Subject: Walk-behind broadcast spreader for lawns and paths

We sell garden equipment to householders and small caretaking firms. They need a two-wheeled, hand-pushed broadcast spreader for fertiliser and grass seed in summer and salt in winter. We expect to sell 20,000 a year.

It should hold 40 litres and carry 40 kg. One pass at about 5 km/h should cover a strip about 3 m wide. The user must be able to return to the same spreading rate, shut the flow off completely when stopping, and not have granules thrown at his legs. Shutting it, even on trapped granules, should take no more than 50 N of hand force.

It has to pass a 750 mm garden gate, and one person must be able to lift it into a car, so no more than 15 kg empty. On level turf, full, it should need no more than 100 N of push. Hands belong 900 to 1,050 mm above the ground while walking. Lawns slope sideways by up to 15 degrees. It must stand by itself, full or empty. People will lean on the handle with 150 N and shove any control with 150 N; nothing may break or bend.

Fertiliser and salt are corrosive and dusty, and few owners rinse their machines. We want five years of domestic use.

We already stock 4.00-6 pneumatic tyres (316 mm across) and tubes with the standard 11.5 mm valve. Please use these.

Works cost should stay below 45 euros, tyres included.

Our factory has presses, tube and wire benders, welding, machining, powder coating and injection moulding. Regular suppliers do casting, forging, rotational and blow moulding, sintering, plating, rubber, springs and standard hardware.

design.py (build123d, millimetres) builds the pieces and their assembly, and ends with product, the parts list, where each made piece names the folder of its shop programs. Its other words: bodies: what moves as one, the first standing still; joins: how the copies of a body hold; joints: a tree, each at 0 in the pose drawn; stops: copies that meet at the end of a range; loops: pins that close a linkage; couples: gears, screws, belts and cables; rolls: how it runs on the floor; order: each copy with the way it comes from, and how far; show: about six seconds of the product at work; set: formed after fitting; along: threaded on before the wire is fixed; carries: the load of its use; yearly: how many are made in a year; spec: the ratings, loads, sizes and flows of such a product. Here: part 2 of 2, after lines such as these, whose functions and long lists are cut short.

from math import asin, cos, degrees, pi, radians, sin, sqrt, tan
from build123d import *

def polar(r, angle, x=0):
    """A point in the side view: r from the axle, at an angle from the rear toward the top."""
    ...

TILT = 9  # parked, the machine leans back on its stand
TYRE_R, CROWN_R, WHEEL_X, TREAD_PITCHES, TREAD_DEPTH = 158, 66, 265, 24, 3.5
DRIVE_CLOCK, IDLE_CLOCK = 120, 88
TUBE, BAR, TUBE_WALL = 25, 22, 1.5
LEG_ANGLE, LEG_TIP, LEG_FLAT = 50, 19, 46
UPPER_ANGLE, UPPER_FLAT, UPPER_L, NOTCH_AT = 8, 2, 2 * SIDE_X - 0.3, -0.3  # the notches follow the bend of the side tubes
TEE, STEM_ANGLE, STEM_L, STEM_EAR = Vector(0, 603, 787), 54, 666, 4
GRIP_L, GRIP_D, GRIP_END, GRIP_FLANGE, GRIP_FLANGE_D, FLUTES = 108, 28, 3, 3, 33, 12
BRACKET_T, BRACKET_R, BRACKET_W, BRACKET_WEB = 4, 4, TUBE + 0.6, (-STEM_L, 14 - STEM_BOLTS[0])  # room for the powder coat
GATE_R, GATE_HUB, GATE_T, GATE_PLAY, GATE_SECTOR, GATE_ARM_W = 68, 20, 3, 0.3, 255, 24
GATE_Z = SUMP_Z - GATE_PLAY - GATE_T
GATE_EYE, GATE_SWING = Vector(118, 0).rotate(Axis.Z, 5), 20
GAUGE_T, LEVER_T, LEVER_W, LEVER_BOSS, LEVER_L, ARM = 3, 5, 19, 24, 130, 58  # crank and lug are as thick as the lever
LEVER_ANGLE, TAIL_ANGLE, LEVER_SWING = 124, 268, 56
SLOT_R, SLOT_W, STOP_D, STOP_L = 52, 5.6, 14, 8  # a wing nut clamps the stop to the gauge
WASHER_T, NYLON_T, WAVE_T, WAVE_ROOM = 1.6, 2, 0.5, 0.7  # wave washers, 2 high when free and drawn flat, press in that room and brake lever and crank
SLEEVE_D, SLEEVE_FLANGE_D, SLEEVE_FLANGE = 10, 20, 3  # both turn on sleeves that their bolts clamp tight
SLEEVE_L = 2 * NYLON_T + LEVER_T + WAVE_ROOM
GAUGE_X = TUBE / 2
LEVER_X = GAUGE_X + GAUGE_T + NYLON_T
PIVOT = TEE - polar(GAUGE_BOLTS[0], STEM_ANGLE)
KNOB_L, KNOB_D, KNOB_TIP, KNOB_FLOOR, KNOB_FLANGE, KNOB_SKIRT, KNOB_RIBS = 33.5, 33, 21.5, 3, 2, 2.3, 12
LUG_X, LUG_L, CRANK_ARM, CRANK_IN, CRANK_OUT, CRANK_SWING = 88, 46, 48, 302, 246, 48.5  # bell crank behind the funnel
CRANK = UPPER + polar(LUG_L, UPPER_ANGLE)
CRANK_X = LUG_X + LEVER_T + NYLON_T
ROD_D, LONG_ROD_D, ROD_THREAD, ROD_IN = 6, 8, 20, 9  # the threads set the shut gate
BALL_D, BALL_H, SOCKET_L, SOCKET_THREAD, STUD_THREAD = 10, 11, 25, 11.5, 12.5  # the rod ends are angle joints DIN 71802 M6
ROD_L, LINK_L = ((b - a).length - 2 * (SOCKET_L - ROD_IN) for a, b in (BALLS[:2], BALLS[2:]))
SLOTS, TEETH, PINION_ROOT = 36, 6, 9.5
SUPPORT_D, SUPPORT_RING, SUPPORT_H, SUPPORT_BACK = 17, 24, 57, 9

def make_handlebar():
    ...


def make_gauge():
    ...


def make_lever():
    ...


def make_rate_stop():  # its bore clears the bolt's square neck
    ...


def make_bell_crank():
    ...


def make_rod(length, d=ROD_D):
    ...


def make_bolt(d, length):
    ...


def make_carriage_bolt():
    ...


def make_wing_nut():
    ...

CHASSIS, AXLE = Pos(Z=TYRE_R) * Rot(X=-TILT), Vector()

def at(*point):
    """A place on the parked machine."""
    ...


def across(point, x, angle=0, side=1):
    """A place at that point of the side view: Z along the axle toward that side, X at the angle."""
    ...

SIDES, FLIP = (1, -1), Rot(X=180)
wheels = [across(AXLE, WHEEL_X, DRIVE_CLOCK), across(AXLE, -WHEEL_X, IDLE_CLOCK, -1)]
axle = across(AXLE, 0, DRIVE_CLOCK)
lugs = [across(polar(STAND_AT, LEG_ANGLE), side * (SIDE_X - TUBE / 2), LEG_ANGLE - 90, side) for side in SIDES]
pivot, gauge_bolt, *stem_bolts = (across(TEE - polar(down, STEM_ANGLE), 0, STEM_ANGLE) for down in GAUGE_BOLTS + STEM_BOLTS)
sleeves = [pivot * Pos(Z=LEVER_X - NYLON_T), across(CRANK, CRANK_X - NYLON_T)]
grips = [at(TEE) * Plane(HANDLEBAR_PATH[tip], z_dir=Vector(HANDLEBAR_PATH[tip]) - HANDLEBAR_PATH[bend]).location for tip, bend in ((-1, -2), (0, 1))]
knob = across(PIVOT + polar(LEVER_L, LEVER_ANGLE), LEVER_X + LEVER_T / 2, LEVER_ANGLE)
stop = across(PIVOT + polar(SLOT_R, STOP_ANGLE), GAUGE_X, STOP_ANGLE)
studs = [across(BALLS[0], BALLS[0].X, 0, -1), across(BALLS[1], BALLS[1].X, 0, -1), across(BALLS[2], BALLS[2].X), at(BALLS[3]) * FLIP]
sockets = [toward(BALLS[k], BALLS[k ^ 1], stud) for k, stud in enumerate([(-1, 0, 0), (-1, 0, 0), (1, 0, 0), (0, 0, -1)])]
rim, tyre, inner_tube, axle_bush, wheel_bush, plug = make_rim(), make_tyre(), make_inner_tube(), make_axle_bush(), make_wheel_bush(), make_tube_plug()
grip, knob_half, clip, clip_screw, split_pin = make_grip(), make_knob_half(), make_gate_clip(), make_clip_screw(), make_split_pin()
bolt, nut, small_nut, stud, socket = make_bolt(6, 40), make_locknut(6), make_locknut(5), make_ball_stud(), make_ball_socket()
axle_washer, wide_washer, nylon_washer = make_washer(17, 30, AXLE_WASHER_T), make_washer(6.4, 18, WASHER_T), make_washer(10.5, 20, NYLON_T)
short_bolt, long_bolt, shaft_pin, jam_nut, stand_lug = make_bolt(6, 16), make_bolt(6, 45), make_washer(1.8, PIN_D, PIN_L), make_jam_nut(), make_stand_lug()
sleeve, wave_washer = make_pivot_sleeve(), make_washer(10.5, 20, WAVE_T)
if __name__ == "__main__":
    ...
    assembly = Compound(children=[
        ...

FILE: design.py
        across(TEE, 0, STEM_ANGLE) * Pos(X=-STEM_L) * Rot(Y=-90) * plug,  # Tube plug-3
        at(TEE) * make_handlebar(),  # Handlebar-1
        *[place * Pos(Z=GRIP_END - GRIP_L) * grip for place in grips],  # Grip
        *[place * Pos(Z=BRACKET_W / 2 + BRACKET_T) * long_bolt for place in stem_bolts],  # Stem bolt

        *[place * Pos(Z=-BRACKET_W / 2 - BRACKET_T) * FLIP * nut for place in stem_bolts],  # Stem nut
        pivot * Pos(Z=GAUGE_X) * make_gauge(),  # Gauge-1
        gauge_bolt * Pos(Z=GAUGE_X + GAUGE_T) * bolt,  # Gauge bolt-1
        *[place * Pos(Z=-TUBE / 2) * FLIP * nut for place in (gauge_bolt, pivot)],  # Gauge nut
        across(PIVOT, LEVER_X, LEVER_ANGLE) * make_lever(),  # Lever-1
        *[place * Pos(Z=z) * nylon_washer for place in sleeves for z in (0, NYLON_T + LEVER_T)],  # Nylon washer
        *[place * Pos(Z=2 * NYLON_T + LEVER_T) * wave_washer for place in sleeves],  # Wave washer
        *[place * sleeve for place in sleeves],  # Pivot sleeve
        sleeves[0] * Pos(Z=SLEEVE_L + SLEEVE_FLANGE) * make_bolt(6, 50),  # Pivot bolt-1
        *[place * Pos(Z=LEVER_T / 2) * knob_half for place in (knob, knob * FLIP)],  # Knob half
        knob * Pos(Z=LEVER_T / 2 + KNOB_FLOOR) * make_bolt(5, 20),  # Knob bolt-1
        knob * FLIP * Pos(Z=LEVER_T / 2 + KNOB_FLOOR) * small_nut,  # Knob nut-1
        stop * FLIP * make_carriage_bolt(),  # Stop bolt-1
        stop * Pos(Z=GAUGE_T) * make_rate_stop(),  # Rate stop-1
        stop * Pos(Z=GAUGE_T + STOP_L) * make_wing_nut(),  # Wing nut-1
        across(CRANK, CRANK_X) * make_bell_crank(),  # Bell crank-1
        sleeves[1] * Pos(Z=SLEEVE_L + SLEEVE_FLANGE) * make_bolt(6, 30),  # Crank bolt-1
        across(CRANK, LUG_X, 0, -1) * nut,  # Crank nut-1
        sockets[0] * Pos(Z=SOCKET_L - ROD_IN) * make_rod(ROD_L, LONG_ROD_D),  # Control rod-1
        sockets[2] * Pos(Z=SOCKET_L - ROD_IN) * make_rod(LINK_L),  # Gate rod-1
        *[place * socket for place in sockets],  # Ball socket
        *[place * Pos(Z=SOCKET_L) * jam_nut for place in sockets],  # Jam nut
        *[place * Pos(Z=-BALL_H) * stud for place in studs],  # Ball stud
        *[place * Pos(Z=-BALL_H - plate) * FLIP * nut for place, plate in zip(studs, (LEVER_T, LEVER_T, LEVER_T, GATE_T))],  # Stud nut
    ])


def made(folder, material, finish, **more):
    return {"folder": folder, "material": material, "finish": finish, **more}


def copies(*names, numbers=(1,)):
    return [f"{name}-{number}" for name in names for number in numbers]


def joint(name, place, on="frame", kind="hinge", **more):
    return {"name": name, "type": kind, "on": on, "moves": name, "at": place.position, "axis": place.z_axis.direction, **more}


def put(names, way=None, travel=60, **more):
    """A step of assembly; the way that the copies come from is a direction of the chassis, or the Z of a place."""
    step = {"put": [names] if isinstance(names, str) else names, **more}
    if way is None:
        return step
    return step | {"from": way.z_axis.direction if isinstance(way, Location) else Vector(way).rotate(Axis.X, -TILT), "travel": travel}


def thread(d, start, end, male=True):
    return {"male": male, "d": d, "pitch": {5: 0.8, 6: 1}[d], "from": [0, 0, start], "to": [0, 0, end]}


LEFT, RIGHT, UP, DOWN, FRONT = (1, 0, 0), (-1, 0, 0), (0, 0, 1), (0, 0, -1), (0, -1, 0)
BOTH, THREE, FOUR = (1, 2), (1, 2, 3), (1, 2, 3, 4)
BALL_RANGE = {"tilt": [-15, 15], "lean": [-15, 15], "turn": [-60, 60]}  # the studs themselves turn all round
STEEL, SHEET, STAINLESS = "mild steel S235", "steel DC01", "stainless steel 304"
PAINT, BLACK, ZINC = "#26262a paint", "#2a2a2c plastic", "zinc steel"
product = {
    "name": "Walk-behind broadcast spreader",
    "yearly": 20000,
    "pieces": {
        "Left side tube": made("left_side_tube", STEEL, PAINT),
        "Right side tube": made("right_side_tube", STEEL, PAINT),
        "Upper cross tube": made("upper_cross_tube", STEEL, PAINT),
        "Lower cross tube": made("lower_cross_tube", STEEL, PAINT),
        "Shield": made("shield", SHEET, PAINT),
        "Stem bracket": made("stem_bracket", STEEL, PAINT),
        "Crank lug": made("crank_lug", STEEL, PAINT),
        "Stand lug": made("stand_lug", STEEL, PAINT),
        "Stand": made("stand", STEEL, PAINT),
        "Stem": made("stem", STEEL, PAINT),
        "Handlebar": made("handlebar", STEEL, PAINT),
        "Tube plug": made("tube_plug", "LDPE", BLACK, flexible=True),  # only its fins bend
        "Grip": made("grip", "TPE", "#3a393c plastic"),
        "Axle": made("axle", "structural steel S355", ZINC),
        "Axle bush": made("axle_bush", "acetal (POM)", BLACK),
        "Wheel bush": made("wheel_bush", "acetal (POM)", BLACK),
        "Rim": made("rim", "PP", "#55c814 plastic"),
        "Face gear": made("face_gear", STAINLESS, "stainless steel"),
        "Gear hub": made("gear_hub", STAINLESS, "stainless steel"),
        "Pinion": made("pinion", "sintered stainless steel", "stainless steel"),
        "Shaft support": made("shaft_support", "acetal (POM)", BLACK),
        "Spinner shaft": made("spinner_shaft", STAINLESS, "stainless steel"),
        "Spinner": made("spinner", "PP", BLACK),
        "Hopper": made("hopper", "PP", "#38383b plastic"),
        "Hopper bush": made("hopper_bush", "acetal (POM)", BLACK),
        "Felt washer": made("felt_washer", "felt", "grey felt"),
        "Agitator": made("agitator", "stainless spring steel 301", "stainless steel", flexible=True),
        "Gate": made("gate", STAINLESS, "stainless steel"),
        "Gate clip": made("gate_clip", "PA6", BLACK),
        "Gauge": made("gauge", SHEET, ZINC),
        "Lever": made("lever", "structural steel S355", ZINC),
        "Knob half": made("knob_half", "PP", BLACK),
        "Rate stop": made("rate_stop", "PA6", BLACK),
        "Bell crank": made("bell_crank", STEEL, ZINC),
        "Pivot sleeve": made("pivot_sleeve", "cold-heading steel C10C", ZINC),
        "Control rod": made("control_rod", STEEL, ZINC, threads=[thread(ROD_D, 0, ROD_THREAD), thread(ROD_D, ROD_L - ROD_THREAD, ROD_L)]),
        "Gate rod": made("gate_rod", STEEL, ZINC, threads=[thread(ROD_D, 0, ROD_THREAD), thread(ROD_D, LINK_L - ROD_THREAD, LINK_L)]),
        "Tyre": {"bought": "pneumatic tyre 4.00-6, stud tread", "material": "rubber NR", "finish": "black rubber", "grams": 1000},
        "Inner tube": {"bought": "inner tube 4.00-6 with bent valve and cap", "material": "rubber", "finish": "black rubber", "grams": 200},

        "Ball stud": {"bought": "angle joint DIN 71802 CS10 M6", "material": "steel", "finish": ZINC, "threads": [thread(ROD_D, 0, -STUD_THREAD)]},
        "Ball socket": {"bought": "angle joint DIN 71802 CS10 M6", "material": "steel", "finish": ZINC, "threads": [thread(ROD_D, SOCKET_L - SOCKET_THREAD, SOCKET_L, False)]},
        "Stop bolt": {"bought": "carriage bolt DIN 603 M5x20", "material": "steel", "finish": ZINC, "threads": [thread(5, -3.5, -20)]},
        "Split pin": {"bought": "split pin ISO 1234 3.2x40", "material": "steel", "finish": ZINC, "set": True},
        "Gear pin": {"bought": "spring pin ISO 8752 4x24", "material": "stainless steel", "finish": "stainless steel"},
        "Shaft pin": {"bought": "spring pin ISO 8752 3x16", "material": "stainless steel", "finish": "stainless steel"},
        "Keeper pin": {"bought": "grooved pin ISO 8740 2x14", "material": "stainless steel", "finish": "stainless steel"},
        "Clip screw": {"bought": "TAPPING 3.5x13", "material": "stainless steel", "finish": "stainless steel"},
        "Hopper washer": {"bought": "wide washer ISO 7093 M6", "material": "steel", "finish": ZINC},
        **{name: {"bought": size} for size, names in {
            "ISO4017 M6x40": ["Gauge bolt", "Hopper bolt"], "ISO4017 M6x16": ["Stand bolt"], "ISO4017 M6x45": ["Stem bolt"], "ISO4017 M6x50": ["Pivot bolt"],
            "ISO4017 M6x30": ["Crank bolt"], "ISO4017 M5x40": ["Drive bolt"], "ISO4017 M5x20": ["Knob bolt"],
            "ISO7040 M6": ["Stand nut", "Hopper nut", "Stem nut", "Gauge nut", "Crank nut", "Stud nut"], "ISO7040 M5": ["Drive nut", "Knob nut"],
            "ISO4035 M6": ["Jam nut"], "DIN315 M5": ["Wing nut"], "ISO7089 M16": ["Axle washer"], "NYLON M10": ["Nylon washer"], "DIN137 M10": ["Wave washer"],
        }.items() for name in names},
    },
    "bodies": {
        "frame": ["Hopper-1"],
        "axle": copies("Axle", "Face gear", "Gear hub", "Gear pin", "Rim", "Tyre", "Inner tube", "Drive bolt", "Drive nut") + copies("Split pin", numbers=THREE)
        + copies("Wheel bush", numbers=BOTH) + copies("Axle washer", numbers=range(1, 6)),  # the washers and three of the wheel bushes float
        "idle wheel": copies("Rim", "Tyre", "Inner tube", numbers=[2]) + copies("Wheel bush", numbers=(3, 4)),
        "spinner": copies("Spinner shaft", "Pinion", "Spinner", "Agitator") + copies("Shaft pin", numbers=BOTH),
        "lever": copies("Lever", "Knob bolt", "Knob nut", "Ball stud", "Stud nut") + copies("Knob half", numbers=BOTH),
        "rate stop": copies("Rate stop", "Stop bolt", "Wing nut"),
        "control rod": ["Control rod-1", *copies("Ball socket", "Jam nut", numbers=BOTH)],
        "crank": ["Bell crank-1", *copies("Ball stud", "Stud nut", numbers=(2, 3))],
        "gate rod": ["Gate rod-1", *copies("Ball socket", "Jam nut", numbers=(3, 4))],
        "gate": ["Gate-1", "Ball stud-4", "Stud nut-4"],
    },

    "joins": [
        *[[part, side, "weld"] for part in copies("Upper cross tube", "Lower cross tube", "Shield") for side in copies("Left side tube", "Right side tube")],  # MIG
        ["Stem bracket-1", "Upper cross tube-1", "weld"], ["Crank lug-1", "Upper cross tube-1", "weld"], ["Handlebar-1", "Stem-1", "weld"],  # MIG
        ["Stand lug-1", "Left side tube-1", "weld"], ["Stand lug-2", "Right side tube-1", "weld"],  # MIG
        ["Gear hub-1", "Face gear-1", "weld"],  # TIG
        ["Tube plug-1", "Left side tube-1", "press"], ["Tube plug-2", "Right side tube-1", "press"], ["Tube plug-3", "Stem-1", "press"],
        ["Axle bush-1", "Left side tube-1", "snap"], ["Axle bush-2", "Right side tube-1", "snap"],
        *[[f"Grip-{k}", "Handlebar-1", "press"] for k in BOTH],
        *[[f"Tyre-{k}", f"Rim-{k}", "press"] for k in BOTH],  # air presses the beads on the rim
        ["Hopper bush-1", "Hopper-1", "snap"],  # an arbor press stretches the floor over its barb
        ["Felt washer-1", "Hopper bush-1", "press"], ["Gear pin-1", "Gear hub-1", "press"],
        *[[f"Shaft pin-{k}", "Spinner shaft-1", "press"] for k in BOTH], ["Keeper pin-1", "Shaft support-1", "press"],  # the pins are drawn without their oversize
        ["Agitator-1", "Spinner shaft-1", "snap"],
    ],
    "joints": [
        joint("axle", axle),
        joint("idle wheel", across(AXLE, -WHEEL_X)),
        joint("spinner", at(0, 0, SUPPORT_H)),
        joint("lever", across(PIVOT, LEVER_X), range=[0, LEVER_SWING], holds_by=["Nylon washer-2", "Lever-1"]),  # the sleeve's length sets the wave washer's force
        joint("rate stop", across(PIVOT, GAUGE_X), range=[0, LEVER_SWING], after={"lever": LEVER_SWING}, holds_by=["Rate stop-1", "Gauge-1"]),  # it slides in a curved slot
        joint("crank", across(CRANK, CRANK_X), range=[0, CRANK_SWING]),  # the lever's stops end this range and the gate's
        joint("gate", at(0, 0, GATE_Z), range=[0, GATE_SWING]),
        joint("control rod", studs[0], "lever", "ball", range=BALL_RANGE),
        joint("gate rod", studs[2], "crank", "ball", range=BALL_RANGE),
    ],
    "loops": [{"between": ["control rod", "crank"], "type": "ball", "at": sockets[1].position},
              {"between": ["gate rod", "gate"], "type": "ball", "at": sockets[3].position}],
    "stops": [{"joint": "lever", "at": 0, "between": ["Lever-1", "Rate stop-1"]}, {"joint": "lever", "at": LEVER_SWING, "between": ["Lever-1", "Gauge-1"]}],
    "couples": [{"follows": "spinner", "drive": "axle", "ratio": -SLOTS / TEETH, "between": ["Pinion-1", "Face gear-1"]}],
    "rolls": {"along": FRONT, "wheels": [["axle", "Tyre-1"], ["idle wheel", "Tyre-2"]]},  # in use the handle is lifted until the stand is clear and the spinner level
    "order": [
        put("Left side tube-1"), put("Upper cross tube-1", RIGHT), put("Right side tube-1", RIGHT),
        put("Lower cross tube-1", polar(1, LEG_ANGLE + 90)), put("Shield-1", polar(1, LEG_ANGLE - 90)),
        put("Stem bracket-1", polar(1, STEM_ANGLE - 90)), put("Crank lug-1", polar(1, UPPER_ANGLE)),
        put(copies("Stand lug", numbers=BOTH), polar(1, LEG_ANGLE - 90)), put("Stand-1", polar(1, LEG_ANGLE - 90)),
        *[put(f"{name}-{k}", lugs[(k - 1) // 2] * way) for k in FOUR for name, way in (("Stand bolt", Pos()), ("Stand nut", FLIP))],
        put(copies("Tube plug", numbers=BOTH), FRONT), put("Axle bush-1", LEFT), put("Axle bush-2", RIGHT),
        {"group": "gear", "steps": [put("Face gear-1"), put("Gear hub-1", LEFT), put("Shaft support-1", RIGHT), put("Axle washer-5", RIGHT),
                                    put("Pinion-1", RIGHT), put("Spinner shaft-1", UP, 80), put("Keeper pin-1", RIGHT), put("Shaft pin-1", FRONT, 80),
                                    put("Spinner-1", UP, 80), put("Shaft pin-2", FRONT, 130)]},
        put("@gear", FRONT, 300), put("Axle-1", LEFT, 520),
        put("Gear pin-1", polar(1, DRIVE_CLOCK + 180)), put("Split pin-3", polar(1, DRIVE_CLOCK), 45),
        *[step for k, wheel in zip(BOTH, wheels) for step in (
            {"group": f"tyre {k}", "steps": [put(f"Tyre-{k}"), put(f"Inner tube-{k}", wheel, 120)]},  # the tube is tucked in, and the beads are then levered over the flange
            {"group": f"wheel {k}", "steps": [put(f"Rim-{k}"), put(f"Wheel bush-{2 * k - 1}", wheel), put(f"Wheel bush-{2 * k}", wheel * FLIP), put(f"@tyre {k}", wheel, 120)]},
            put(f"Axle washer-{k}", wheel, 130), put(f"@wheel {k}", wheel, 130), put(f"Axle washer-{k + 2}", wheel),
            put(f"Split pin-{k}", polar(1, DRIVE_CLOCK + 180), 45))],
        *[put(name, path=[polar(out, DRIVE_CLOCK - TILT), (-100, 0, 0)]) for name, out in (("Drive bolt-1", -50), ("Drive nut-1", 20))],
        {"group": "handle", "steps": [put("Stem-1"), put("Handlebar-1", polar(1, STEM_ANGLE)), put("Tube plug-3", polar(-1, STEM_ANGLE)),
                                      put("Grip-1", grips[0], 120), put("Grip-2", grips[1], 120)]},
        put("@handle", polar(1, STEM_ANGLE), 110), put(copies("Stem bolt", numbers=BOTH), LEFT, 45), put(copies("Stem nut", numbers=BOTH), RIGHT),
        put("Gauge-1", LEFT), put("Gauge bolt-1", LEFT), put("Gauge nut-1", RIGHT),
        *[put(name, LEFT) for name in ("Nylon washer-1", "Lever-1", "Nylon washer-2", "Wave washer-1", "Pivot sleeve-1", "Pivot bolt-1")], put("Gauge nut-2", RIGHT),
        put("Stop bolt-1", RIGHT), put("Rate stop-1", LEFT), put("Wing nut-1", LEFT),
        put("Knob half-1", LEFT), put("Knob half-2", RIGHT), put("Knob bolt-1", LEFT), put("Knob nut-1", RIGHT),
        *[{"group": rod, "steps": [put(f"{rod}-1"), *(put(copies(*names, numbers=[k]), sockets[k - 1] * FLIP) for k in ends for names in (["Jam nut"], ["Ball socket", "Ball stud"]))]}
          for rod, ends in (("Control rod", (1, 2)), ("Gate rod", (3, 4)))],
        *[put(name, LEFT, 30) for name in ("Nylon washer-3", "Bell crank-1", "Nylon washer-4", "Wave washer-2", "Pivot sleeve-2", "Crank bolt-1", "@Gate rod")],
        put(["Crank nut-1", "Stud nut-3"], RIGHT, 30),
        put("@Control rod", path=[(-15, 0, 0), (0, 80, 0)]), put(copies("Stud nut", numbers=BOTH), LEFT, 30),
        {"group": "hopper", "steps": [put("Hopper-1"), put("Hopper bush-1", UP, 400), put("Gate-1", DOWN), put(copies("Gate clip", numbers=THREE), DOWN),
                                      put(copies("Clip screw", numbers=THREE), DOWN)]},
        put("@hopper", UP, 200), put("Stud nut-4", UP, 15),
        put(copies("Hopper washer", numbers=FOUR), UP, 250), put(copies("Hopper bolt", numbers=FOUR), UP, 260), put(copies("Hopper nut", numbers=FOUR), DOWN, 30),  # snug only, as the nuts bear on tube
        put("Felt washer-1", UP, 400), put("Agitator-1", FRONT, 66),
    ],
    "show": [{"move": {"lever": LEVER_SWING}, "seconds": 1}, {"move": {"lever": 0, "roll": 150}, "seconds": 1, "steady": True},
             {"move": {"roll": 520}, "seconds": 2.5, "steady": True}, {"move": {"lever": LEVER_SWING, "roll": 670}, "seconds": 1, "steady": True}],
    "carries": [{"on": ["Hopper-1"], "newtons": 400}],  # granules, spread over floor, funnel and shoulders; none lie on the lip
    "spec": {"grams": 12000,
             "work": [{"drive": "lever", "by": "hand", "out": "gate", "travel": GATE_SWING, "newtons": 10000}],  # the gate crushes granules as it shuts
             "loads": [{"joint": "lever", "newtons": 150}, {"joint": "axle", "newton_metres": 9},
                       {"on": "Handlebar-1", "newtons": 100, "way": FRONT}, {"on": "Handlebar-1", "newtons": 150, "way": DOWN}]},
}
